**Single-boom underground drilling rig: product brief**

**Who needs it and why**
- Small mines that drive tunnels by drill and blast and now drill by hand.
- One operator brings the rig to the face, drills the round and drives away before the blast.
- Each rig is built to one mine's order. Mine fitters must be able to repair it with parts from ordinary dealers.
- Volume: 60 a year.

**Drilling**
- Parallel blast holes anywhere on a face 4 m wide and 4 m high, at least 2.4 m deep.
- The mine's own 45 mm button bits, R32 thread.
- Roof-bolt holes straight up in chambers 5.5 m high, in two rows 1.2 m apart from one set-up.
- The operator stands to drill and aims by eye. No computer guidance is wanted.

**Driving**
- It drives without mains power: 7 km/h on the level, slower up a slope of 1 in 5.
- The inside wheels follow a radius of 4 m or less.
- All four wheels stay on the ground when one rides over a 150 mm hump.
- Ground clearance: 200 mm.

**Size and mass**
- No wider than 2.0 m and no longer than 12 m when driving.
- No higher than 2.4 m for shipping, with nobody aboard.
- No heavier than 12 t.

**Supply**
- 380 V three-phase from the mine's switchgear; 63 kW of motors in all.
- It works up to 90 m from the switchgear and carries its own trailing cable, the mine's type, 38 mm across.

**Safety**
- A roof over the operator, seated or standing, that bears 80 kN spread over it.
- Nothing sinks or rolls away when a hose bursts or the power fails.

**Environment**
- Water, mud, abrasive dust, falling stones, rough floors.

**Design reasoning**

**What the rock does to the rig**

1. **The nose sets the loads.** A rubber nose must press on the rock harder than the drill pushes, or the feed walks off the hole. The 63/40 extension cylinder pulls with 1,861 mm² × 18 MPa = 33 kN. The drill gets 3,117 mm² × 18 MPa / 2 = 28 kN, about 23 kN after friction. So 33 kN at full reach, plus the boom's own weight, sizes the structure.

**Getting there**

2. **A frame hinged in the middle.** On a rigid frame with the same 2.7 m wheelbase, a 4 m radius needs the inner wheel turned 34°. Its tyre would then reach in to 380 mm from the centreline, where the frame plate stands at 400. With a hinge midway and 35° of lock, the axle centres run at 1,350 / tan 17.5° = 4.28 m and the inside wheels at 3.57 m. A red bar after ISO 10570 locks the hinge for service and shipping.

3. **A rocking rear axle.** It rocks ±7°, which lifts one wheel 1,420 × tan 7° = 174 mm above the other. The front axle is bolted solid, so the boom has a firm base.

4. **Diesel-hydraulic drive.** A 55 kW diesel drives a travel motor of 80 cm³. At 280 bar it gives 357 N m × 2.5 × 17 × 0.9 = 13.6 kN m at the wheels, or 32 kN of pull. A 1 in 5 slope asks about 23 kN. Spring-applied brakes hold without oil.

5. **Outriggers in front.** A roof hole at full side swing puts 33 kN down 2.7 m off the centreline. Over the wheels that tips with 33 × 2.0 = 66 kN m, against 80 × 0.71 = 57 from the carrier's weight. The jacks stand 1.43 m out in front and 0.72 m behind. From the line between their feet it is 33 × 0.7 = 23 against at least 80 × 0.7 = 56. Straight ahead at full reach, a roof hole tips over the front feet with 33 × 3.7 + 23 × 2.2 = 173 kN m. The 80 kN must then act 2.2 m behind those feet, past the hinge; if they don't, the tail needs ballast. This is to be worked out before release. The front jacks slide in 650 mm for driving.

**Reaching every hole**

6. **Two cylinders that lift and swing.** Two 150/70 cylinders lie under the boom, 225 mm to each side at the foot. Equal strokes lift, opposite strokes swing. One lift cylinder of equal area would need a 212 mm bore, and a swing cylinder besides. At 350 bar each holds a pull of 13,823 mm² × 35 MPa = 484 kN. By estimate, the worst side hole asks 350.

7. **A telescope of 1 m.** In a 5.5 m chamber, a fixed 2.8 m boom moves an upright feed only 0.48 m along the tunnel before the feed's travel is used up. The telescope makes that 1.48 m. The inner tube is 140 square with 20 mm walls, in tempered 42CrMo4. A roof hole bends it with 33 kN × 2.7 m = 90 kN m, about 120 with the hanging weight. That is roughly 410 MPa of 650, in the guide and away from welds.

8. **Wrist, roll and tip.** A second pair of cylinders tilts and swings the wrist. A bought rotary actuator rolls the feed ±180°, and a cylinder tips it up 90°. The rod runs 0.79 m from the roll axis, so rolling reaches corners that the boom can't. An upper corner of the face needs 33° of lift, 30° of swing and 0.3 m of telescope.

9. **Ropes double the feed stroke.** A direct cylinder of 2,770 mm stroke would be about 6 m long when extended, on a 4.4 m beam. A 1,385 mm cylinder with ropes is 3.2 m. Three 6.5 mm ropes work side by side: 126 kN of breaking load against 32.7 kN at 210 bar.

**What each axis needs and gets** (feed and drill about 0.6 t, boom 1.7 t)

| Axis | Needs | Gets at 180 bar |
|---|---|---|
| Boom lift, telescope out | 61 kN m | 146 |
| Boom swing, on a 1 in 5 side slope | 12 kN m | 55 |
| Wrist tilt, feed run out | 12 kN m | 23 |
| Roll | 0.6 t × 9.81 × 0.65 m = 3.8 kN m | 9.2 |
| Tip-up, drill back | 0.6 t × 9.81 × 1.14 m = 6.7 kN m | 11 |
| One jack | a share of 136 kN | 110 kN, and holds 222 on its valve |
| Steering at a standstill | to be tested | 25 kN m |

**Operator, roof and supply**

10. **A roof that slides.** At 2.48 m the roof clears a seated driver but leaves only 1.60 m for standing. Fully up it leaves 1.94 m; fully down the rig passes under 2.4 m. Two sprung pins stop it at 2.48 m, and are pulled only for shipping. Above them it would stand on two 40 mm cylinders alone, whose valves yield at 2 × 1,257 mm² × 35 MPa = 88 kN, hardly more than the 80 and the roof's own weight; it would then drop 0.34 m onto a standing operator. So a second pair of pins carries the posts 10 mm below full height, where the cylinders can still free the pins. The 80 kN and 3 kN of roof put 42 kN on each, which bends it with 42 kN × 6 mm / 785 mm³ = 321 MPa; it is hardened. These pins spring in as the roof rises. The operator drills with the roof let down onto them, and has to pull them before each drive. He parks both to lower the roof, and must let them go again once it is down: a pin left parked doesn't spring in and carries nothing. So he checks that both knobs are in before he stands under the raised roof. A switch that blocks drilling until they are isn't in the model yet, but must be. The roof's load centre lies 535 mm ahead of the posts, so 80 kN bends them with 43 kN m. Hence 180 × 120 posts on solid 120 × 60 bars.

11. **Cable and hoses.** Four layers of nine turns on a 740 mm drum hold 100 m. The cable enters the hollow hub and passes slip rings to the cabinet. Hoses fan out over the boom foot, hang in loops under boom and feed, and pass a drum on the feed. Holding valves keep the boom up if one bursts.

**Making sixty a year**

- Frames, lugs, roof: S355 and S235 plate, laser-cut up to 30 mm thick, folded and welded. Flat blanks suit orders that vary.
- Boom tubes: sawn 42CrMo4, welded with preheat.
- Feed beam: extruded aluminium, because its four vee rails must run true over 4.4 m. It has its own die, as have the slide pads and their holders. Stainless strips take the wear from polyethylene pads.
- Main pins: turned 42CrMo4. Those of hinge, boom foot, wrist and sheaves are hardened and ground.
- Bought: axles, engine, motors, pumps, cylinders, actuator, rock drill, valves, switchgear, most bushes.

**Assembly and service**

1. Weld the frames, boom, cradle and reel, bore the forks in line, and paint.
2. Fit the rear axle, drop box, reel, diesel, power pack and oil tank.
3. Pin the front module to the rear; connect steering and cardan shafts.
4. Fit outriggers, jacks, roof and wheels.
5. Build boom, wrist and actuator on a stand. Prop the lift cylinders, crane the boom in and pin it.
6. Mount the feed, then the shields; run hoses, bleed and test.

Ropes, pads, bushes, shims and wipers are replaceable. The main links have grease nipples.

**Check against the brief**

- Face 4 × 4 m: missed at its edges. Parallel holes come to within about 0.15 m of the walls, where the drill's own body needs the room. The outermost holes start there and lean out. Coming closer would take a slimmer drill and feed, which the model doesn't have, so before release we ask the buyer whether his rounds allow the lean.
- Hole depth: met, 2.74 m against 2.4. The guides pass the 45 mm bit, and the rod ends in R32.
- Two roof rows 1.2 m apart: met, 1.48 m.
- Standing operator: met, 1.93 m under the panel with the roof on its upper pins.
- Speed: 7.9 km/h by calculation; slope 1 in 5: 32 kN against 23. Both to be tested.
- Inside radius: met, 3.57 m of 4. The feed's nose sweeps up to 7.5 m.
- Hump: met, 174 mm against 150. Clearance: met, 235 mm against 200, under the rear jack feet.
- Width: met, 1.76 m of 2.0, over the front feet. Length: met, 10.5 m of 12. Shipping height: met, 2.12 m of 2.4, with the boom lowered.
- Mass: 10.5 t estimated; to be weighed. The wheels carry 14.6 t, the front pair 7.3; its load, with boom and feed hung out ahead, is still to be worked out.
- Supply: met, 55 + 4 + 4 = 63 kW at 380 V. Cable: length met, 100 m against 90. Heat missed with the drum full: four layers leave a cable about 0.4 of its rating, so 125 A need one for 300 A, about twice what 35 mm² carries. We must fix how much has to be unwound.
- Roof load: an estimated 240 MPa in the rafters; to be tested, above all the short beam ends under the posts, which also twist. With the roof up, the second pair of pins carries the 80 kN (point 10). Only 265 mm of each post then stays in its sleeve, whose mouth bears at least 43 / 2 / 0.265 = 81 kN; the test must cover that and the pins too.
- Holding after a burst hose or power failure: to be tested.
- Water, mud, dust and stones: seals, wipers and shields are drawn; how long they last isn't shown and needs a trial underground.
- Repair with dealers' parts: met for bolts, most bushes and hydraulics; pins, slide and guide pads, wipers, the telescope's slider and the bushes of rear axle and cradle are our own. Each rig brings a spare set of them and the drawings for a workshop to make more, and the mine still has to accept that when it orders.

**Trade-offs and open points**

- An upright feed is 4.6 m tall, so there is no vertical bolting in the 4 m tunnel.
- With the feed upright, its tail meets the front shield from 15° of wrist swing to one side. It needs a shorter shield, or a stop that acts only with the feed upright, as holes at the sides of the face need up to 30° of wrist swing.
- At full lift, with the feed rolled under and run right out, a wrist holding valve yields at an estimated 29 kN on the nose. That is above the drill's 23 but below the 33 set elsewhere. This stays open: the extension needs a pressure limit there, which the model lacks, or the wrist larger cylinders.
- The wrist has its own levers, so the operator keeps holes parallel by eye.
- Fork lugs are bored as loose blanks, 4 mm under size, and lined up on a dummy pin for welding. Welding can still tilt them by more than the pins' 0.06 mm of play, so the forks are bored to size in line afterwards, which costs each weldment one more set-up.

design.py (build123d, millimetres) builds the pieces and their assembly, and ends with product, the parts list, where each made piece names the folder of its shop programs. Its other words: bodies: what moves as one, the first standing still; joins: how the copies of a body hold; joints: a tree, each at 0 in the pose drawn; stops: copies that meet at the end of a range; loops: pins that close a linkage; couples: gears, screws, belts and cables; rolls: how it runs on the floor; cables: drawn only; order: each copy with the way it comes from, and how far; show: about six seconds of the product at work; along: threaded on before the wire is fixed; yearly: how many are made in a year; spec: the ratings, loads, sizes and flows of such a product; drives: what moves each axis; tools: tool points with their payload. Part 1 of 10:

FILE: design.py
"""The tail points to +x."""

import math
from collections import namedtuple

from build123d import *


X, Y, Z = Vector(1, 0, 0), Vector(0, 1, 0), Vector(0, 0, 1)
BOTH = (-1, 1)  # left and right on the carrier


def rect(x0, x1, y0, y1, r=0):
    return [(x0, y0, r), (x1, y0, r), (x1, y1, r), (x0, y1, r)]


def centred(length, width, r=0):
    return rect(-length / 2, length / 2, -width / 2, width / 2, r)


def mirrored(half):
    return [*half, *((-u, *rest) for u, *rest in reversed(half))]


def grid(us, vs):
    return [(u, v) for u in us for v in vs]


def pair(half, middle=0):
    return (middle - half, middle + half)


def polar(radius, angle):
    return (radius * math.cos(math.radians(angle)), radius * math.sin(math.radians(angle)))


def bolt_circle(diameter, count, start=0):
    return [polar(diameter / 2, start + 360 * k / count) for k in range(count)]


def side(y):
    """Stands a plate lengthwise: its outline in x and z, its thickness from y toward -y."""
    return Plane.XZ.offset(-y).location


def sides(inner, thickness):
    return [side(-inner), side(inner + thickness)]


def across(x):
    """Stands a plate crosswise: its outline in y and z, its thickness from x toward +x."""
    return Plane.YZ.offset(x).location


def aim(point, way):
    """A place at a point whose z axis is that way."""
    return Plane(point, x_dir=Y if abs(way.X) > 0.01 else X, z_dir=way).location


def entering(pin, way=Z):
    """The place of a pin's head, from the middle of its fork."""
    return aim(-way * pin[1] / 2, way)


def tripod_leg(anchor, ball):
    """Where the link, barrel and rod of a cylinder lie between an upright pin and a ball."""
    reach = (anchor.inverse() * ball).position
    link = anchor * Rot(0, 0, math.degrees(math.atan2(reach.Y, reach.X)))
    run = math.hypot(reach.X, reach.Y) - LINK_OFFSET
    barrel = link * Pos(LINK_OFFSET, 0) * Rot(0, -math.degrees(math.atan2(reach.Z, run)), 0)
    return Leg(link, barrel, barrel * Pos(math.hypot(run, reach.Z), 0), ball)


def plane_leg(anchor, eye):
    """The same between two parallel pins along the anchor's y axis."""
    reach = (anchor.inverse() * eye).position
    barrel = anchor * Rot(0, -math.degrees(math.atan2(reach.Z, reach.X)), 0)
    return Leg(anchor, barrel, barrel * Pos(math.hypot(reach.X, reach.Z), 0), eye)


Leg = namedtuple("Leg", "link barrel rod ball")
Ball = namedtuple("Ball", "sphere width spacer")
Key = namedtuple("Key", "width height length depth z")  # DIN 6885 A
Ram = namedtuple("Ram", "bore rod tube stroke closed pin base tip")  # an end is (kind, width or thread)

# Standard parts and fits
CLEAR = {5: 5.5, 6: 6.6, 8: 9, 10: 11, 12: 14, 16: 18, 20: 22}
PITCH = {5: 0.8, 6: 1, 8: 1.25, 10: 1.5, 12: 1.75, 16: 2, 20: 2.5, 22: 1.5, 63: 1.5}
HEXAGONS = {5: (8, 3.5, 4.7), 6: (10, 4, 5.2), 8: (13, 5.3, 6.8), 10: (16, 6.4, 8.4), 12: (18, 7.5, 10.8), 16: (24, 10, 14.8), 20: (30, 12.5, 18), 22: (27, 0, 6),
    63: (70, 0, 7)}  # flats, head, nut
CIRCLIPS = {30: (28.6, 1.6, 1.5, 4), 40: (37.5, 1.85, 1.75, 5), 60: (57, 2.15, 2, 6), 80: (76.5, 2.65, 2.5, 7.5)}  # DIN 471: groove, slot, thickness, width
BEND_RADIUS = {2: 3, 3: 4, 4: 6, 5: 7, 6: 10, 8: 13}
SKIN_T, SHEET_T, BRACKET_T, PLATE_T, LUG_T, HEAVY_T = 3, 6, 10, 15, 20, 40  # the gauges that many pieces share
EDGE_BREAK = 0.3  # every cut edge of sheet and plate is dressed to this at the bench, or brushed; it is drawn on ten large open pieces only
PIN_PLAY, END_PLAY, SIDE_PLAY, PRESS = 0.06, 0.5, 0.5, 0.09  # a pressed bush's bore closes in by PRESS
FOOT_PIN, MAIN_PIN, RAM_PIN, SMALL_PIN = 80, 60, 40, 30
CLIP_PLAY = 0.8  # takes up the spread of a welded fork
FORK_STOCK = 4  # the blanks of a fork's lugs have bores this much smaller; they are bored to size in line once welded
PIN_HEAD, FOOT_PIN_HEAD, GREASE_WAY, GREASE_OUTLET, NIPPLE_THREAD_L = 7, 4, 5, 4, 8
KEEPER_T, KEEPER_FLAT, KEEPER_BOLTS, KEPT_CROWN = 8, 21, grid([-46], pair(28)), 16  # a keeper, in a slot as of DIN 15058, holds each main pin in and from turning
KEEPER_SLOT = (-KEEPER_T - END_PLAY, END_PLAY)
KEEPER_SHIFT = (FOOT_PIN - MAIN_PIN) / 2  # the same keeper serves the pins of the boom's foot
FOOT_KEEPER_BOLTS = [(u - KEEPER_SHIFT, v) for u, v in KEEPER_BOLTS]
FIXTURE_HOLE = 6.6  # holds a wide plate while it is bored
RAM_BASE, RAM_PISTON, RAM_GLAND = 36, 50, 55
BALLS = {RAM_PIN: Ball(68, 60, 48), MAIN_PIN: Ball(90, 70, 68)}  # spherical eyes, by their pins
BOX_50, BOX_60, BOX_120 = (50, 50, 5, 8), (60, 60, 5, 8), (120, 120, 12, 24)  # width, height, wall, corner
SLIDER_BOX, OUTRIGGER_BOX, SLEEVE_BOX = (180, 120, 8, 20), (180, 120, 12, 20), (200, 140, 8, 20)
HANDRAIL, LINER = (30, 3), (80, 1.5, 995)
TUBE_PLAY = 1.8  # a side, for the tolerance of EN 10219: a tube lies on the sill of its window, and the weld closes the rest
PLUG_WELD_D, PLUG_WELDS = 16, (250, 500, 750, 975)  # hold the wear strips in an outrigger housing
BEAM_HATCH, BEAM_HATCH_Z, POST_HATCH, POST_HATCH_Z, HATCH_PLAY = (120, 120), 130, (90, 150), 795, 0.2  # hand holes, closed by covers that are welded in flush
BEAM_FIXTURE, POST_FIXTURE = (760, 1100), (50, 330)  # holes that hold the tubes while these are milled

# Rear frame: x from the rear axle
AXLE_Z, HALF_BASE, HALF_WIDTH = 420, 1350, 825
RAIL_IN, RAIL_T, STAND_T = 370, 30, 20
RAIL_OUT = RAIL_IN + RAIL_T
REAR_NOSE, TAIL, DECK_Z, BAY_Z, BELLY_Z, DECK_T, BULKHEAD_T = -950, 1750, 892, 692, 450, 20, 30
DECK_TOP, BAY_TOP = DECK_Z + DECK_T, BAY_Z + DECK_T
REAR_RAIL = [(REAR_NOSE, 470), (-190, 470), (-130, 550, 30), (130, 550, 30), (240, 400), (800, 400), (840, BELLY_Z), (TAIL, BELLY_Z), (TAIL, BAY_Z),
             (820, BAY_Z, 40), (690, DECK_Z), (REAR_NOSE, DECK_Z)]  # the arch stops the rocking axle
HINGE_LEVELS, HINGE_LUG_T, TONGUE_T, HINGE_BUSH_D, THRUST_WASHER = (500, 755), 25, 30, 65, (60.3, 90, 2)
TONGUE_RISE, HINGE_GREASE_Z = HINGE_LUG_T + SIDE_PLAY + THRUST_WASHER[2], 38
HINGE_PIN = (MAIN_PIN, 2 * TONGUE_RISE + TONGUE_T)
TONGUES = [Pos(-HALF_BASE, 0, z + TONGUE_RISE) for z in HINGE_LEVELS]
STEER_LOCK, STOP_Z, STOP_T, TUB_COLUMN_L = 35, 530, 30, 290  # at full lock the end of a front side plate meets a stop
HOSE_WINDOW_Y, HOSE_WINDOW_Z = 280, 840  # beside the upper tongue, so that it is welded all round
STEER_Z, STEER_BASE, STEER_EYE, EYE_W = 670, (-700, 290), (30, 220), 45  # from the hinge
EYE_GAP = EYE_W / 2 + SIDE_PLAY
EYE_PIN = (RAM_PIN, 2 * (EYE_GAP + LUG_T))
EAR_LEVELS = (STEER_Z - EYE_GAP - LUG_T, STEER_Z + EYE_GAP)
HANGER_X, TRUNNION_D, TRUNNION_SEAT, TRUNNION_L, TRUNNION_BOLTS = 195, 125, 140, 70, grid(pair(110), pair(45))
# Drive and brake force goes from the axle's shoulders over a shim and a bronze washer into the housings' faces, with 5 MPa.
# The shims are picked to suit the welded hangers, and leave this play at each end
SHOULDER_D, AXLE_WASHER_T, AXLE_SHIM_T, AXLE_PLAY = 160, 8, 2, 0.2
SHOULDER_X = HANGER_X + BULKHEAD_T - AXLE_PLAY - AXLE_WASHER_T - AXLE_SHIM_T
DROP_BOX_BOLTS = grid(pair(110), (592, 748))
MOTOR_X, MOTOR_FEET = 285, grid(pair(174.5), pair(203))  # IEC 250M feet, 349 x 406
COOLER_AT, COOLER_FEET = (-380, 310), grid(pair(180), pair(70))
DIESEL_BEARERS, DIESEL_FEET, BELLY_BOLTS, BEARER_T = (900, 1460), pair(310), pair(200), 25
RADIATOR_X, RADIATOR_FEET, FAN_Z = 1650, grid([-25], pair(350)), 560
MUFFLER_BOLTS = grid((960, 1340), [660])
MUFFLER, MUFFLER_AXIS, MUFFLER_X = Pos(0, -RAIL_OUT, MUFFLER_BOLTS[0][1]), (-190, -15), (870, 1530)
TAILPIPE, TAILPIPE_R = MUFFLER * Pos(MUFFLER_X[1], *MUFFLER_AXIS) * Rot(25, 0, 0), 90  # it blows down and under the belly, away from the cable and its rollers
HOOD_POST_X, HOOD_CHEEK_X, HOOD_TOP, HOOD_BACK, HOOD_BROW = 885, 1655, 1660, 1770, 1835
HOOD_POST, HOOD_CHEEK_T = (50, 50, 8, 12), 8
HOOD_BOLT_Z, SIDE_PANEL_BOLT_Z, HOOD_BOLT_X = 1625, (880, 1300), (HOOD_POST_X, HOOD_CHEEK_X + 15)

# Rear mudguards, trays and stands
GUARD_T, REAR_GUARD_TOP, REAR_GUARD_X, FLAP_T = 5, 990, (-470, 445), 8
REAR_GUARD = [(REAR_GUARD_X[1], 580), (REAR_GUARD_X[1], REAR_GUARD_TOP), (-250, REAR_GUARD_TOP), (REAR_GUARD_X[0], 570), (REAR_GUARD_X[0], 420)]
REAR_LIP = [(-470, 570), (-455, 570), (-215, 945, 30), (320, 945, 30), (430, 840), (445, 840), (445, REAR_GUARD_TOP, 12), (-250, REAR_GUARD_TOP, 12)]
FLAP_Y, FLAP_BOLTS, REAR_FLAP_Z = 710, pair(75), 450
STAND_BOX, STAND_X, STAND_L, STAND_Y = (60, 80, 10, 16), -620, 885, (760, 540)
STAND_TOP, STAND_BOLTS = REAR_GUARD_TOP + STAND_BOX[1], (STAND_X + 20, STAND_X + STAND_L - 20)
TRAY, TRAY_X, TRAY_Z, TRAY_T = (400, 400, 80), -675, 478, 4
TRAY_Y, TRAY_BOLTS = RAIL_OUT + TRAY[1] / 2, grid(pair(165), [0])
SHELF, SHELF_X, SHELF_TOP, SHELF_LEGS = (660, 800, 50), 235, 1850, grid((-55, 525), pair(355))
COMPRESSOR_AT, COMPRESSOR_FEET = (410, -120), grid((-170, 110), pair(130))
COWL, COWL_BOLTS = Pos(25, 0, 190) * Rot(0, 18, 0), grid(pair(160), [0])
COWL_HOLES = [(COWL * Pos(*p)).position for p in COWL_BOLTS]
SIDE_GUARD, SIDE_GUARD_Z = [(843, -RAIL_OUT), (843, -800), (1535, -800), (1680, -700)], (BELLY_Z, 635)
FRAME_EARTH, STUD_FLANGE_T, STUD_L = aim((-455, -RAIL_OUT, 695), -Y), 3, 15
ISOLATOR_AT = (-455, 935)

# Engine hood
HOOD_LINE = [(HOOD_BACK, BAY_TOP), (HOOD_BACK, 1470), (HOOD_BROW, 1600), (HOOD_BROW, HOOD_TOP - 8)]
GRILLE_WINDOW, GRILLE_T, GRILLE_SLOT, GRILLE_SLOTS, GRILLE_PITCH = rect(-320, 320, 835, 1400, 10), 2, (9, 107), (53, 5), (12, 112)
TAIL_LAMP_AT, TAIL_STOP_AT = (1725, 1540), (-200, 775)

# Reel stand and tail guide
REEL_AT, REEL_MOTOR_AT, SLIP_RING_BOLTS = (1095, 1390), (209, -156), grid(pair(20), [-195])  # motor and slip ring from the reel's axis
REEL_HOUSING_BOLTS, REEL_MOTOR_BOLTS, MOTOR_PILOT = bolt_circle(195, 6), grid(pair(53.2), [0]), (82.55, 6.4)  # SAE J744 A two-bolt flange
REEL_STAND = [(850, 1180, 40), (1100, 1110), (1386, 990, 300), (1545, 865, 300), (1610, 690, 300), (1610, BELLY_Z), (TAIL, BELLY_Z), (TAIL, 1030),
              (1504, 1190), (1210, 1530, 100), (850, 1530, 40)]
STAND_BORDER_W = 60
GUIDE_X, GUIDE_Y, GUIDE_Z, GUIDE_LEAN = 1710, -625, 595, 11
ROLLER_D, ROLLER_L, LEVEL_ROLLERS, SLANT_ROLLERS = 72, 279, ((1795, 1088), (1905, 645)), pair(75)
GUIDE_GAP = ROLLER_L / 2 + SIDE_PLAY
ROLLER_PIN = (SMALL_PIN, 2 * (GUIDE_GAP + BRACKET_T))
GUIDE_CHEEK = [(1745, GUIDE_Z), (1935, GUIDE_Z), (1935, 675, 28), (1830, 675, 10), (1900, 1045), (1810, 1124, 25), (1765, 1116, 25), (1765, 1060, 20), (1838, 1045)]
SLANT = Pos(1845, GUIDE_Y, 860) * Rot(0, GUIDE_LEAN, 0)
ROLLERS = [*(aim((x, GUIDE_Y, z), Y) for x, z in LEVEL_ROLLERS), *(SLANT * aim((0, y, 0), -Z) for y in SLANT_ROLLERS)]

# Jacks and outriggers: a jack's place is on its axis under the cap, the column toward +y
STEER = 12
FRONT = Pos(-HALF_BASE, 0) * Rot(0, 0, -STEER)
JACK = Ram(90, 70, 110, 450, 610, 0, ("tapped", 20), ("tapped", 20))  # the front feet reach 150 under the tyres, the rear ones 215
COLUMN_L, COLUMN_Y, JACK_CAP_T, JACK_COLLAR_T, JACK_BOLTS, FOOT_H = 570, 125, 25, 15, grid(pair(74), [0]), 70
COLUMN_BACK = COLUMN_Y + SLIDER_BOX[1] / 2
REAR_JACK, FRONT_JACK_Y, FRONT_JACK_Z = (570, 720, 905), 1430, 970
OUTRIGGER_X, OUTRIGGER_Z, OUTRIGGER_L, HOUSING_ENDS = (-1930, -2100), 515, 1150, (-535, 640)  # the right one lies ahead of the left
OUTRIGGER = Ram(50, 30, 60, 650, 1155, SMALL_PIN, ("eye", 120), ("eye", 95))
OUTRIGGER_BASE = 590
OUTRIGGER_EYE = OUTRIGGER_BASE - OUTRIGGER.closed - OUTRIGGER.stroke
OUTRIGGERS = [FRONT * Pos(x, 0, OUTRIGGER_Z) * Rot(0, 0, turn) for x, turn in zip(OUTRIGGER_X, (0, 180))]
REAR_JACKS = [Pos(REAR_JACK[0], s * REAR_JACK[1], REAR_JACK[2]) * Rot(0, 0, 90 + 90 * s) for s in BOTH]
FRONT_JACKS = [p * Pos(0, -FRONT_JACK_Y, FRONT_JACK_Z - OUTRIGGER_Z) for p in OUTRIGGERS]
OUTRIGGER_BEAMS = [p * aim((0, COLUMN_BACK - FRONT_JACK_Y, 0), Y) * Rot(0, 0, 90) for p in OUTRIGGERS]
JACKS = REAR_JACKS + FRONT_JACKS
FEET = [p * Pos(0, 0, -p.position.Z) for p in JACKS]

# Tanks
TANK_T, TANK_LID_T, TANK_PORT_D, SUCTION_AT, SUCTION_DROP = 5, 8, 60, (-300, -150), 50
OIL_DRAIN_AT, FUEL_DRAIN_AT, DRAIN_D, CLEAN_OUT_X, CLEAN_OUT_D = (-350, 35), (250, 0), 22, 28, 170
CLEAN_OUT_BOLTS = bolt_circle(CLEAN_OUT_D + 34, 6, 30)
OIL_TANK, OIL_TANK_AT = (790, 390, 660), (-177.5, 615)  # 200 litres
FUEL_TANK, FUEL_TANK_AT = (700, 380, 345), (1200, RAIL_OUT + 190)  # 90 litres
FILLER_BOLTS, FILTER_BOLTS, FILLER_X, SENDER_X = grid(pair(52), [0]), grid(pair(85), [0]), 220, -200
SUCTION = Pos(*OIL_TANK_AT, STAND_TOP - SUCTION_DROP) * Pos(*SUCTION_AT)
OIL_LID = Pos(*OIL_TANK_AT, STAND_TOP + 2 * TANK_LID_T + OIL_TANK[2])
FUEL_LID = Pos(*FUEL_TANK_AT, BELLY_Z + 2 * TANK_LID_T + FUEL_TANK[2])
RETURN_X, RETURN_TURN = 270, 210  # the oil comes back behind the baffle, at the far end from the suction valve
RETURN, FILLERS = OIL_LID * Pos(RETURN_X, 0), [OIL_LID * Pos(-FILLER_X, 0), FUEL_LID * Pos(FILLER_X, 0)]

# Axles and drive line: an axle's pinion points to -x
REAR_AXLE, FRONT_AXLE = Pos(0, 0, AXLE_Z), FRONT * Pos(-HALF_BASE, 0, AXLE_Z) * Rot(0, 0, 180)
AXLES = (REAR_AXLE, FRONT_AXLE)
HUBS = [axle * aim((0, 0, 0), Y * s * way) for axle, way in zip(AXLES, (1, -1)) for s in BOTH]
AXLE_PAD, AXLE_BOLTS, AXLE_RATIO, ROCK = 90, grid(pair(108), pair(300)), 17, 7
HUB_FACE, WHEEL_BOLTS, WHEEL_DISC_T = 730, bolt_circle(285, 8), 12
TYRE_D, TYRE_W, RIM_SEAT, RIM_D, TYRE_LUGS = 840, 230, 381, 460, 22  # 8.25-15 on a 6.5-15 rim
PINION_FACE, FLANGE_D, FLANGE_T, FLANGE_BOLTS = 325, 120, 12, bolt_circle(101.5, 4, 45)  # DIN 120 flange
DROP_BOX_X, DROP_BOX_ENDS = REAR_NOSE + BULKHEAD_T, (-990, -700)
TRUNNION_LIP, TRUNNION_BUSH_L, TRUNNION_NIPPLE = 64, 24, (85, 0, 38)  # grease goes in between two bushes
TRUNNIONS = [REAR_AXLE * aim((s * (HANGER_X + BULKHEAD_T), 0, 0), X * s) for s in BOTH]
BATTERY, BATTERY_Y, VENT_STRIP = (375, 175, 240), pair(97), (200, 70)
BATTERY_TOP = TRAY_Z + TRAY_T + BATTERY[2]
MAIN_FUSE = Pos(TRAY_X + 155, BATTERY_Y[0] - TRAY_Y, TRAY_Z + TRAY_T + 205)
ISOLATOR = side(-STAND_Y[0] - STAND_BOX[0] / 2 - GUARD_T) * Pos(ISOLATOR_AT[0], ISOLATOR_AT[1] + 10)

# Cable reel: z runs outward from the stand's outer face
REEL = side(-RAIL_OUT - STAND_T) * Pos(*REEL_AT)
DRUM_D, DRUM_W, DRUM_T, DRUM_Z, DISC_Z, DISC_T, REEL_FLANGE_T = 740, 365, 4, 62, 345, 10, 20
RING_R, SPOKES, SPOKE_W, SPOKE_T, SPOKE_START, LEAD_ANGLE = 567, 8, 42, 15, 26, 138.5
SPOKE_TURNS = [SPOKE_START + 360 * k / SPOKES for k in range(SPOKES)]
SPOKE_LEVELS = (DRUM_Z, DRUM_Z + DRUM_W - SPOKE_T)
REEL_RING = [(0, 360, RING_R)]
CABLE_D, CABLE_HOLE, CABLE_SQUEEZE, SHAFT_NOSE = 38, (48, DRUM_W - 40), 2, (75, 375)
REEL_BOLTS, LEAD_CLAMP_R, LEAD_CLAMP_BOLTS = bolt_circle(240, 6, 55), 195, grid([0], pair(40))
REEL_BEARING, REEL_HOUSING_L = (80, 125, 22), 150  # 6016
REEL_BEARING_Z = (0, REEL_HOUSING_L - REEL_BEARING[2])
CHAIN_PITCH, CHAIN_TEETH, CHAIN_Z, TOOTH_W = 19.05, (45, 12), -48, 11  # 12B-1
SPROCKET_TIPS = [CHAIN_PITCH / 2 / math.sin(math.pi / n) + 4 for n in CHAIN_TEETH]
SPROCKETS = [REEL * aim((*at, CHAIN_Z), -Z) for at in ((0, 0), REEL_MOTOR_AT)]
CHAIN_TURN, CHAIN_WRAP = math.degrees(math.atan2(*REEL_MOTOR_AT[::-1])), math.degrees(math.acos((SPROCKET_TIPS[0] - SPROCKET_TIPS[1]) / math.hypot(*REEL_MOTOR_AT)))
TENSIONER, TENSIONER_BOLTS = Rot(0, 0, CHAIN_TURN - CHAIN_WRAP) * Pos(SPROCKET_TIPS[0] + 4, 140), grid([38], pair(22))  # on the back of the slack strand
SET_SCREW_Z, SLIP_RING_Z = 20, -92
KEYS, KEYED_SHAFTS = (Key(22, 14, 63, 9, -52), Key(8, 7, 32, 4, -63)), (REEL_BEARING[0], 25)
KEY_SEATS = [aim((key.depth - shaft / 2, 0, key.z), -X) * Rot(0, 0, 90) for key, shaft in zip(KEYS, KEYED_SHAFTS)]
LEAD_CLAMP = REEL * Rot(0, 0, LEAD_ANGLE) * Pos(LEAD_CLAMP_R, 0, DISC_Z + DISC_T)

# Hood covers, lamps and buttons
HATCH, HATCH_X = (380, 600, 85), 1330
LAMP_BOLTS = grid([0], pair(35))
TAIL_LAMPS = [aim((TAIL_LAMP_AT[0], s * RAIL_OUT, TAIL_LAMP_AT[1]), Y * s) for s in BOTH]
TAIL_STOP = aim((HOOD_BACK, *TAIL_STOP_AT), X)

# Cabinet: x and y lie in its front from the middle of the sill, z points outward
CABINET_W, CABINET_H, CABINET_DEPTH, CABINET_T, CABINET_FLOOR_T, CABINET_X, CABINET_Y = 936, 823, 322, 2, 6, -177.5, -800
CABINET = side(CABINET_Y) * Pos(CABINET_X, STAND_TOP + CABINET_FLOOR_T)
FRAME_T, DOOR, DOOR_GAP = 3, (448, 776, 20), 2
DOORS = [CABINET * Pos(s * (DOOR[0] / 2 + DOOR_GAP), DOOR[1] / 2 + 2, FRAME_T + DOOR_GAP + DOOR[2]) for s in BOTH]
DOOR_HINGES = [CABINET * aim((s * (DOOR[0] + DOOR_GAP + 8), v, FRAME_T + 8), Y) for s in BOTH for v in (130, 650)]
METERS, METER_CUTOUT, METER_BOLTS = grid((-142, 100), [228]), (72, 45), grid([0], pair(30))
DOOR_BUTTONS, LOCK_AT = grid((-138, -28, 82), [-86]), (-188, -55)
LOCK = DOORS[1] * Pos(*LOCK_AT)
GEAR_BAR, GEAR_PLATE_T = (30, 20), 8
GEAR_PLATE = CABINET * Pos(0, 400, CABINET_T + GEAR_BAR[1] + GEAR_PLATE_T - CABINET_DEPTH)
SWITCHGEAR = {  # width, height, depth and places
    "breaker": ((110, 170, 110), [(-300, 170)]),
    "contactor": ((90, 130, 135), grid((-130, -20, 90), [170])),
    "relay": ((70, 90, 100), grid((220, 320), [170])),
    "starter": ((45, 90, 120), grid((290, 345), [-5])),
    "transformer": ((170, 150, 160), [(-270, -160)]),
    "charger": ((130, 180, 90), [(-60, -160)]),
    "terminals": ((260, 70, 60), [(220, -160)]),
}
GEAR_BOLTS = [(u, v + d) for size, spots in SWITCHGEAR.values() for u, v in spots for d in pair(size[1] / 2 + 16)]
BREAKER_AT, SHAFT_RISE = SWITCHGEAR["breaker"][1][0], 50
MAINS_HANDLE = GEAR_PLATE * aim((-CABINET_W / 2, BREAKER_AT[1], SHAFT_RISE), -X)  # in the end wall that faces the driver
GLAND_X, GLAND_Z, GLAND_D = (-400, -250, 150), 48, 63
GLANDS = [CABINET * aim((x - CABINET_X, GLAND_Z, -CABINET_DEPTH), -Z) for x in GLAND_X]
DOORWAY, SEAL_W, SEAL_H, SEAL_SINK = (412, 736, 10), 12, 24, 2.5  # the shut door squeezes the seal to 20
DOORWAYS = grid(pair(227), [390])
EARTHS = [CABINET * aim((400, 0, -130), Y), *(door * aim((s * 150, -300, -CABINET_T), -Z) for door, s in zip(DOORS, BOTH))]
CABINET_TOP, LID_BOLTS = Pos(CABINET_X, CABINET_Y + CABINET_DEPTH / 2, STAND_TOP + CABINET_FLOOR_T + CABINET_H), grid(pair(440), pair(110))
TONGUE_Z, LOCK_SQUARE = -DOOR[2] - DOOR_GAP - FRAME_T, 8

# Front frame: x from the steering hinge
FLOOR_Z, FLOOR_T, FRONT_BULKHEAD_X, NOSE_X, NOSE_Z = 850, 20, -250, -2200, (370, 670)
FLOOR_TOP, AXLE_SEAT_Z = FLOOR_Z + FLOOR_T, AXLE_Z + AXLE_PAD
FRONT_RAIL = [(0, 510), (0, FLOOR_Z), (-1480, FLOOR_Z, 80), (-1830, NOSE_Z[1], 80), (NOSE_X, NOSE_Z[1]), (NOSE_X, NOSE_Z[0]), (-1800, NOSE_Z[0], 60), (-1560, 510, 60)]
NOSE_BULKHEAD_X, HOUSING_WINDOWS = -1850, [rect(*pair(SLEEVE_BOX[1] / 2 + TUBE_PLAY, x), *pair(SLEEVE_BOX[0] / 2 + TUBE_PLAY, OUTRIGGER_Z + TUBE_PLAY), 14) for x in OUTRIGGER_X]
HOUSING_MOUTHS = [p * aim((0, HOUSING_ENDS[0], 0), Y) * Rot(0, 0, 90) for p in OUTRIGGERS]
SUPPORT_X, SUPPORT_T, BOOM_Z, RIB_Y, RIB_T = -1320, 30, 1760, 210, 30
SUPPORT = mirrored([(RAIL_IN, AXLE_SEAT_Z + BEARER_T), (RAIL_IN, 1525), (260, 1620), (260, 1905)])
SUPPORT_RIB = [(0, FLOOR_TOP), (420, FLOOR_TOP), (420, 930), (310, 1370), (110, 1830), (0, 1830)]
BANK_AT, BANK_BOLTS, BANK_FACE = (200, 1120), grid(pair(70), pair(190)), RIB_Y + RIB_T + 145
STACK_AT, STACK_BOLTS = (-1000, 0), grid([0], pair(150))
TUB_BEAM, TUB_BEAM_END, TUB_FLOOR_T, POST_X, POST_Y = (120, 60), 620, 25, 35, 575  # solid bars, out under the posts: 80 kN on the roof gives 180 MPa
TUB_Z = FLOOR_TOP + TUB_BEAM[1] + TUB_FLOOR_T
TUB_FRONT, TUB_BACK, TUB_HALF, TUB_R, TUB_H, TUB_T = 192, 650, 520, 400, 415, 4
POST_BOLTS, POST_PLATE, POST_PLATE_T, POST_PORT = grid(pair(124), pair(50)), centred(296, 170, 15), 20, 60
SEAT_AT, SEAT_BOLTS, CUSHION_Z = (150, -190), grid(pair(130), pair(130)), 350
HELM_AT, HELM_BOLTS = (230, 330), grid(pair(100), pair(60))
BRAKE_AT, BRAKE_BOLTS = (400, 230), grid([0], pair(112))
WATER_AT, WATER_BOLTS = (212, -590), grid([0], pair(40))

# Boom links and cylinders
# The load that sizes the boom: its weight at full reach, and the nose pad set on the rock with 33 kN, in a roof hole or anywhere on the face.
LINK_OFFSET, FOOT_LINK, MAIN_LINK, SMALL_LINK, LUG_REACH, MAIN_LUG_T = 130, 150, 140, 100, 100, 25
FOOT_BOSS, FOOT_LUG_R, FOOT_LUG_T, FOOT_WEB_Y, FOOT_WEB_END = (-145, FOOT_LINK / 2), 95, 50, 83, -30  # the upright boss reaches down to the raised boom's line of pull
FOOT_CHIN = 48  # degrees under the nose, where a foot link's underside leaves its eye
FOOT_FIXTURE = ((80, -100), (70, 55))  # holes that hold a foot link while its eye is bored
FOOT_RAM_AT, WRIST_RAM_AT = (RIB_Y + RIB_T / 2, -380), (165, 200)  # beside the boom's own pin, at the foot below it and at the wrist above
BUSH_FLANGES = {FOOT_LINK: (130, 2.5), MAIN_LINK: (90, 2.5), SMALL_LINK: (90, 2.5)}
FORK_GAPS = {size: size + 2 * (flange[1] + SIDE_PLAY) for size, flange in BUSH_FLANGES.items()}
BOOM_PIN, LINK_PIN = (MAIN_PIN, FORK_GAPS[MAIN_LINK] + 2 * MAIN_LUG_T), (MAIN_PIN, FORK_GAPS[SMALL_LINK] + 2 * MAIN_LUG_T)
KING_GAP, KING_FORK = FOOT_BOSS[1] - FOOT_BOSS[0] + FORK_GAPS[FOOT_LINK] - FOOT_LINK, Pos(0, 0, sum(FOOT_BOSS) / 2)
KING_PIN, LIFT_PIN = (FOOT_PIN, KING_GAP + 2 * FOOT_LUG_T), (FOOT_PIN, FORK_GAPS[FOOT_LINK] + 2 * HEAVY_T)  # a king pin bends with 400 MPa at most, of 650
BALL_PIN, FORK_PINS = (RAM_PIN, BALLS[RAM_PIN].width + 2 * (SIDE_PLAY + LUG_T)), {FOOT_LINK: LIFT_PIN, SMALL_LINK: LINK_PIN}
FORK_RADII = {FOOT_LINK: 77, SMALL_LINK: 42}  # a wrist cylinder's fork clears the boom's nose at the lowest tilt
LIFT_LUG_T = 30
LIFT_BALL_PIN = (MAIN_PIN, BALLS[MAIN_PIN].width + 2 * (SIDE_PLAY + LIFT_LUG_T))  # 480 MPa when the holding valve opens
PIVOT_WEB_Y, LINK_LUG_R, WEB_END, LINK_WEB_END = 82, 65, -12, -18  # webs box each upright fork in: along its pin act 200 kN at the wrist and 430 kN at the foot
PIN_HRC, PIN_SKIN, PIN_SOFT_END = 55, 2, 8  # the loaded pins that run in bushes are induction hardened and ground; head and circlip groove stay soft
PEDESTAL = FRONT * Pos(SUPPORT_X - LUG_REACH, 0, BOOM_Z) * Rot(0, 0, 180)
FOOT_ANCHORS = [PEDESTAL * Pos(0, -s * FOOT_RAM_AT[0], FOOT_RAM_AT[1]) for s in BOTH]
FOOT_PIVOTS = [*FOOT_ANCHORS, PEDESTAL]

# Handrails, steps and front mudguards
RAIL_BEND, TUB_RAIL_X, TUB_RAIL_Y, TUB_RAIL_R = 60, 225, TUB_HALF - TUB_T - 17, 250
TUB_RAIL = [640, (0, 90, RAIL_BEND), 60, (90, 90, TUB_RAIL_R), 2 * (TUB_RAIL_Y - TUB_RAIL_R), (0, 90, TUB_RAIL_R), 60, (-90, 90, RAIL_BEND), 640]
GRAB_RAIL = [45, (0, 90, RAIL_BEND), 660, (0, 90, RAIL_BEND), 45]
STEP_X, STEP_W, STEP_T, STEP_CHEEK_T, LOW_TREAD_Z = -285, 440, 4, 8, 530
FRONT_GUARD_TOP, FRONT_GUARD_IN, FRONT_FLAP = 920, 600, (478, 510)
FRONT_GUARD = [(FRONT_FLAP[0], 480), (FRONT_FLAP[0], 680), (228, FRONT_GUARD_TOP), (-228, FRONT_GUARD_TOP), (-470, 688)]
FRONT_LIP = [*FRONT_GUARD[:1], *((*p, 12) for p in FRONT_GUARD[1:4]), FRONT_GUARD[4], (-440, 652), (-205, 872, 30), (205, 872, 30), (432, 655, 30), (440, 480)]
LAMP_BOX, LAMP_BOX_AT = (140, 150, 175), (-HALF_BASE - 150, 735)
WORK_LAMP_BOLTS, LAMP_LENS = grid([0], pair(22)), rect(-53, 53, -158, -62, 22)
STEPS = [FRONT * Pos(STEP_X, 0) * Rot(0, 0, turn) for turn in (0, 180)]
LAMP_BOXES = [FRONT * Pos(LAMP_BOX_AT[0], s * LAMP_BOX_AT[1], FRONT_GUARD_TOP) for s in BOTH]

# Console
CONSOLE_X, CONSOLE_HALF, CONSOLE_Z, LEDGE_Z, CONSOLE_T = (-1280, -810), 450, (1380, 1850), 1550, 3
CONSOLE_LINE = [(CONSOLE_X[1], CONSOLE_Z[0]), (CONSOLE_X[1], LEDGE_Z), (-960, LEDGE_Z), (-960, 1690), (-1120, CONSOLE_Z[1] - 5)]
CONSOLE_SIDE = [(CONSOLE_X[0] + 35, CONSOLE_Z[0]), (CONSOLE_X[1], CONSOLE_Z[0]), (CONSOLE_X[1], 1690, 20), (-1190, CONSOLE_Z[1]), (CONSOLE_X[0] + 35, CONSOLE_Z[1])]
GAUGES = FRONT * aim((-1040, 0, 1767.5), Vector(155, 0, 160).normalized())
GAUGE_BOLTS, LEVER_BOLTS, LEVER_PITCH = grid(pair(330), [0]), grid([0], pair(120)), 40
LEVER_BANKS, CONSOLE_BUTTONS = grid([-885], pair(285)), [(-850, 60)]  # left: boom and feed; right: jacks, outriggers, canopy and reel
DRILL_LEVERS_AT, DRILL_LEVER_BOLTS = (LEVER_BANKS[0][0], -60), grid([0], pair(42))  # impact, rotation and feed
APRON_BOLTS, AIR_COCK_AT, LUBRICATOR_AT, LUBRICATOR_BOLTS = grid(pair(425), (1420, 1520)), (-885, 1440), (-1125, 1555), grid([0], (-80, 0, 80))
CONSOLE_FLANK = FRONT * side(-CONSOLE_HALF - GUARD_T)
LUBRICATOR, AIR_COCK = CONSOLE_FLANK * Pos(*LUBRICATOR_AT, -GUARD_T), CONSOLE_FLANK * Pos(*AIR_COCK_AT, GUARD_T)
HOSE_WALL_X, HOSE_WALL_Y, HOSE_PORTS = -1280, (-420, -170), grid(range(-385, -195, 45), [1975])  # the lowered canopy's lamp passes behind its hoses
BANKS = [FRONT * aim((SUPPORT_X + SUPPORT_T + BANK_AT[0], s * (RIB_Y + RIB_T), BANK_AT[1]), Y * s) for s in BOTH]
CONSOLE_STOP = FRONT * Pos(*CONSOLE_BUTTONS[0], LEDGE_Z)

# Driving panel at the seated driver's right hand, within 500 of the seat's middle: stop button, engine key and a second reel lever
PANEL_X, PANEL_W, PANEL_H, PANEL_SPOTS, REEL_LEVER_BOLTS = 500, 220, 330, grid([565], (75, 10, -70)), grid(pair(35), [0])
DRIVER_STOP, START_SWITCH, REEL_LEVER = (FRONT * Pos(*p, TUB_Z + PANEL_H) for p in PANEL_SPOTS)

# Steering cylinders
STEER_RAM = Ram(80, 45, 95, 300, 580, RAM_PIN, ("eye", EYE_W), ("eye", EYE_W))
STEER_LEGS = [plane_leg(FRONT * Pos(STEER_BASE[0], s * STEER_BASE[1], STEER_Z) * Rot(90 * s, 0, 0), Pos(STEER_EYE[0] - HALF_BASE, s * STEER_EYE[1], STEER_Z)) for s in BOTH]
# Articulation lock after ISO 10570, on the right: for service, lifting and shipping the bar is pinned between the first two forks, with the frames straight.
LOCK_BAR_L, LOCK_BAR_W, LOCK_REACH, LOCK_Z, LINCH_D = 465, 70, 55, 820, 8
LOCK_PIN, LOCK_X = (SMALL_PIN, LUG_T + 2 * (SIDE_PLAY + PLATE_T)), math.sqrt(LOCK_BAR_L**2 - TUB_BEAM[1]**2) - HALF_BASE
LOCK_FORKS = [FRONT * Pos(0, RAIL_OUT + TUB_BEAM[1] + LOCK_REACH, LOCK_Z), *(Pos(x, RAIL_OUT + LOCK_REACH, LOCK_Z) for x in (LOCK_X, LOCK_X + LOCK_BAR_L))]
LINCH_Z = LOCK_PIN[1] + CLIP_PLAY + LINCH_D / 2
SPIDER_D, SPIDER_L, YOKE_ARM = 24, 112, 14
YOKE_REACH, SPLINE_D, SPLINE_L, SLIP_ROOM = 100, 44, 380, (100, 300)
CARDAN_X = HALF_BASE + DROP_BOX_ENDS[0] - YOKE_REACH  # a joint as far before the hinge as one behind it: each bends by half the steering angle, and the axles turn alike
FLANGE_YOKES = [Pos(CARDAN_X - HALF_BASE, 0, AXLE_Z), FRONT * Pos(-CARDAN_X, 0, AXLE_Z) * Rot(0, 0, 180)]
SPIDERS = [Pos(p.position) * Rot(0, 0, -STEER / 2) for p in FLANGE_YOKES]
CENTRE_BEARING_X, CENTRE_BEARING_BOLTS = -420, grid([0], pair(90))
HINGE_PINS = [FRONT * Pos(0, 0, z + HINGE_PIN[1] / 2) * entering(HINGE_PIN, way) for z, way in zip(HINGE_LEVELS, (-Z, Z))]  # both go in from between the forks
HINGE_NIPPLE, HINGE_GREASE_L = aim((0, 0, -KEPT_CROWN), -Z), KEPT_CROWN + HINGE_GREASE_Z + 3
BEAM_PIN, ANCHOR_PIN = (SMALL_PIN, SLIDER_BOX[1]), (SMALL_PIN, SLEEVE_BOX[1])
DOWNWARD = Plane((0, 0, 0), x_dir=-Z, z_dir=-Y).location

# Canopy
CANOPY_LIFT, SLEEVE_L, POST_L = 585, 995, 960
CANOPY_RAM = Ram(40, 28, 50, 700, 1000, 0, ("tapped", 16), ("tapped", 16))
POST_TOP = TUB_Z + POST_PLATE_T + CANOPY_RAM.closed + CANOPY_LIFT
ROOF_X, ROOF_TOP, ROOF_EAVES, ROOF_HALF, ROOF_SLOPE, ROOF_BEAM_T = (-1290, 290), 2700, 2605, 640, 75, 20
ROOF_BEAM_TOP = POST_TOP + POST_PLATE_T + ROOF_BEAM_T
ROOF_RIB_X, ROOF_RAFTER_Y, RAFTER_T, ROOF_BEAM_W = (ROOF_X[0], POST_X - 100, POST_X + 138), 495, 20, 296  # 80 kN spread on the roof give 240 MPa in the rafters
ROOF_GUSSET_Y = 410  # beside the rear lamps
POST_FEET = [FRONT * Pos(POST_X, s * POST_Y, TUB_Z) for s in BOTH]
POST_HEADS = [FRONT * Pos(POST_X, s * POST_Y, POST_TOP) for s in BOTH]
POSTS = [p * Pos(0, 0, -POST_L) * Rot(0, 0, turn) for p, turn in zip(POST_HEADS, (180, 0))]
# The posts land on two sprung pins while the roof is 1050 over the seat. Only with both pulled and parked, for shipping with nobody aboard, does it go lower.
CANOPY_DROP, STOP_PIN_D, STOP_PIN_X, STOP_SPIGOT_D, STOP_STROKE, STOP_BOLTS = 220, 20, 56, 30, 12, grid([0], pair(36))
STOP_SEAT = aim((STOP_PIN_X, -SLEEVE_BOX[1] / 2, POST_TOP - POST_L - CANOPY_DROP - STOP_PIN_D / 2 - TUB_Z - POST_PLATE_T), -Y)
# For drilling they land on a second pair, on the outer side, just under full height so that the cylinders can free it. It is drawn pulled, as the posts stand beside it here.
CANOPY_RISE, TOP_STOP_GAP = CANOPY_RAM.stroke - CANOPY_LIFT, 10
TOP_STOP_SEAT = aim((STOP_PIN_X, SLEEVE_BOX[1] / 2, POST_TOP - POST_L + CANOPY_RISE - TOP_STOP_GAP - STOP_PIN_D / 2 - TUB_Z - POST_PLATE_T), Y)
SLEEVES = [p * Pos(0, 0, POST_PLATE_T) * Rot(0, 0, turn) for p, turn in zip(POST_FEET, (180, 0))]
CANOPY_STOPS = [p * STOP_SEAT for p in SLEEVES]
TOP_STOPS = [p * TOP_STOP_SEAT for p in SLEEVES]
ROOF_LAMPS, BEACON_AT = [(-1125, -430, 0), (-915, -430, 0), (-1125, 430, 0), (-915, 430, 0), (250, -290, 180), (250, 290, 180)], (-720, 430)
WORK_LAMPS = [FRONT * Pos(x, y, ROOF_TOP - SHEET_T) * Rot(0, 0, turn) for x, y, turn in ROOF_LAMPS]
HEADLAMPS = [p * Pos(0, 0, LAMP_BOX[2] - STEP_T) for p in LAMP_BOXES]
BEACON = FRONT * Pos(*BEACON_AT, ROOF_TOP - SHEET_T)
FLAPS = [aim((REAR_GUARD_X[0], s * FLAP_Y, REAR_FLAP_Z), -X) * Rot(0, 0, 180) for s in BOTH] + [FRONT * aim((FRONT_FLAP[0] - HALF_BASE, s * FLAP_Y, FRONT_FLAP[1]), X)
    for s in BOTH]

# Boom: x runs forward from the lift pin, y to the left
SWING, LIFT, WRIST_TILT, WRIST_SWING, EXTENSION = 1, 41.5, 33, 1, 750
BOOM_L, BOOM_TUBE, INNER_BOX, TUBE_END, END_T, YOKE_T = 2800, (210, 16), (140, 140, 20, 32), 1585, 25, 30
# Both tubes are seamless, drawn and tempered 42CrMo4, which yields at 650 MPa. A roof hole at full reach bends the inner one with 120 kN m, 415 MPa, in the guide, far from any weld.
# The welds are sized for fatigue: bevelled, fully penetrated, their toes ground (class 92).
# Such a hole cycles the toes by 170 MPa at the lift yoke and by 190 at the inner flange, which they bear over 200,000 times.
TUBE_START = LUG_REACH + END_T
LIFT_BALL, LIFT_BALL_Y, LIFT_REACH, WRIST_BALL, BALL_REACH = (1290, -170), 170, 80, (1885, 170), 60
LIFT_YOKE_X, GUSSET_TURNS, NOSE_BAND_X, WRIST_GUSSET_Y = LIFT_BALL[0] + LIFT_REACH, pair(54, -90), 2060, 48  # the lift yoke lies ahead of the slider's whole travel
GUIDE_D, GUIDE_T, COLLAR_W, GUIDE_BOLTS, WIPER_T, WIPER_BOLTS = 240, 29, 250, grid(pair(100), pair(100)), 8, [(-88, 25), (0, 88), (88, 25)]
GUIDE_STOCK = 30  # the three plates that make the pads' pockets are ground from this on both faces, so the retainers seat on the collar and never on a pad
GUIDE_PAD, GUIDE_PAD_L, GUIDE_PLAY, SHIM_T = (20, 80), 3 * GUIDE_T - END_PLAY, 0.2, 1.5  # four pads, shimmed to the tube: 16 MPa as it slides
GUIDE_START, GUIDE_FLOOR = TUBE_END + END_T, INNER_BOX[0] / 2 + GUIDE_PLAY + GUIDE_PAD[0] + SHIM_T
GUIDE_END, GUIDE_GREASE_D, GUIDE_GREASE_Z = GUIDE_START + 3 * GUIDE_T, 8, (GUIDE_T / 2, 1.5 * GUIDE_T)
GUIDE_NIPPLES = [aim((s * GUIDE_D / 2, 0, GUIDE_T / 2), X * s) for s in BOTH]
SLIDER_NIPPLE = aim((0, BOOM_TUBE[0] / 2, 900), Y)
SLIDER_X, SLIDER_T, SLIDER_BACK, SLIDER_BOLTS, INNER_END_T = 195, 50, 12, bolt_circle(124, 4, 45), 25
SPIGOT_D, SPIGOT_L = 150, SLIDER_T - SLIDER_BACK + END_PLAY  # the slider sits on it, and its 280 kN bear there with 50 MPa; the bolts only keep it on
INNER_START, YOKE_X = SLIDER_X + SLIDER_BACK + SPIGOT_L + INNER_END_T, WRIST_BALL[0] - BALL_REACH - HEAVY_T
NOSE_BOX, NOSE_BOLTS = (160, 160, 16, 24), grid(pair(108), (-108, 0, 70)) + [(-45, -108), (-23, 108), (45, -108), (23, 108)]
NOSE_L = BOOM_L - TUBE_START - YOKE_X - HEAVY_T
LIFT_RAM = Ram(150, 70, 178, 680, 990, MAIN_PIN, ("fork", FOOT_LINK), ("ball", 44))  # holds a pull of 484 kN; a side hole at 35 degrees of swing and 30 of lift asks 350
WRIST_RAM = Ram(90, 45, 105, 390, 733, RAM_PIN, ("fork", SMALL_LINK), ("ball", 36))  # at full tilt its stroke stops the swing at 28 degrees, clear of the fork
TELESCOPE_RAM = Ram(80, 45, 92, 1000, YOKE_X - END_T - TUBE_START, 0, ("tapped", 20), ("tapped", 20))
# Its barrel travels. Oil reaches both sides of the piston through two ways in the rod, from a head at the boom's foot.
# The two hose adapters and the two holding valves screw into that head from outside, through holes in the boom tube
ROD_HEAD, ROD_WAY_D, ROD_WAY_Z, PORT_X, PORT_THREAD, PORT_HOLE_D = (170, 60), 9, 10, 40, (22, 16), 40
PORT_TURNS, VALVE_TURNS, ADAPTER_L = pair(17, 180), pair(17), 44
FOOT = PEDESTAL * Rot(0, 0, SWING)
BOOM = FOOT * Pos(LINK_OFFSET, 0) * Rot(0, -LIFT, 0)
WRIST = BOOM * Pos(BOOM_L, 0) * Rot(0, WRIST_TILT, 0)
HEAD = WRIST * Pos(LINK_OFFSET, 0) * Rot(0, 0, WRIST_SWING)
BACKWARD, LEVEL_PIN = Rot(0, 0, 180), Rot(90, 0, 0)
WRIST_ANCHORS = [HEAD * Pos(0, -s * WRIST_RAM_AT[0], WRIST_RAM_AT[1]) * BACKWARD for s in BOTH]
LIFT_LEGS = [tripod_leg(a, BOOM * Pos(LIFT_BALL[0], -s * LIFT_BALL_Y, LIFT_BALL[1])) for a, s in zip(FOOT_ANCHORS, BOTH)]
WRIST_LEGS = [tripod_leg(a, BOOM * Pos(WRIST_BALL[0], -s * WRIST_RAM_AT[0], WRIST_BALL[1])) for a, s in zip(WRIST_ANCHORS, BOTH)]
LEGS = LIFT_LEGS + WRIST_LEGS
CYLINDER_LINKS = [leg.link * Rot(turn, 0, 0) for leg, turn in zip(WRIST_LEGS, (0, 180))]  # their side nipples face each other, clear of the webs
MAIN_LINKS = [FOOT, WRIST * Pos(LINK_OFFSET, 0) * BACKWARD, *(leg.link for leg in LIFT_LEGS)]
WRIST_LINK, FOOT_LINKS, LINK_SIZES = MAIN_LINKS[1], [FOOT, *MAIN_LINKS[2:]], (FOOT_LINK, MAIN_LINK, FOOT_LINK, FOOT_LINK)
BOOM_PINS = [BOOM * Pos(BOOM_L, 0) * entering(BOOM_PIN, -Y), HEAD * BACKWARD * entering(BOOM_PIN, -Z)]
KING_PINS = [fork * KING_FORK * entering(KING_PIN, -Z) for fork in (PEDESTAL, *(a * BACKWARD for a in FOOT_ANCHORS))]
LIFT_PINS = [BOOM * BACKWARD * entering(LIFT_PIN, Y), *(leg.barrel * BACKWARD * entering(LIFT_PIN, -Y * s) for leg, s in zip(LIFT_LEGS, BOTH))]
KEEPER_SEATS = [*BOOM_PINS, *(p * Pos(-KEEPER_SHIFT, 0) for p in KING_PINS + LIFT_PINS), *HINGE_PINS]
SHIELD_T, SHIELD_Z, SHIELD_STAY_X, SHIELD_BOLTS, SHIELD_BOLT_Z = 3, (330, 400), (2150, 2480), pair(24), 200

GUIDE_HOUSINGS = [BOOM * across(GUIDE_START + k * GUIDE_T) * Rot(0, 0, 90 * k) for k in (0, 1)]
GUIDE_POCKETS = [BOOM * across(GUIDE_START) * Rot(0, 0, turn) for turn in range(0, 360, 90)]
RETAINERS = [BOOM * across(GUIDE_END) * Rot(0, 0, turn) for turn in (0, 180)]
BOOM_NIPPLES = [*(p * q for p in GUIDE_HOUSINGS for q in GUIDE_NIPPLES), BOOM * across(TUBE_START) * SLIDER_NIPPLE]
FAN_X, FAN_PORTS = 640, [polar(150, turn) for turn in range(27, 154, 18)]
HEAD_PORTS = [Rot(turn, 0, 0) * aim((PORT_X, ROD_HEAD[0] / 2, 0), Y) for turn in PORT_TURNS + VALVE_TURNS]
TELESCOPE_PORTS = [BOOM * Pos(TUBE_START, 0) * p for p in HEAD_PORTS]
HOOP_W, HOOP_Z, HOOP_X = 118, -178, (700, 1530)
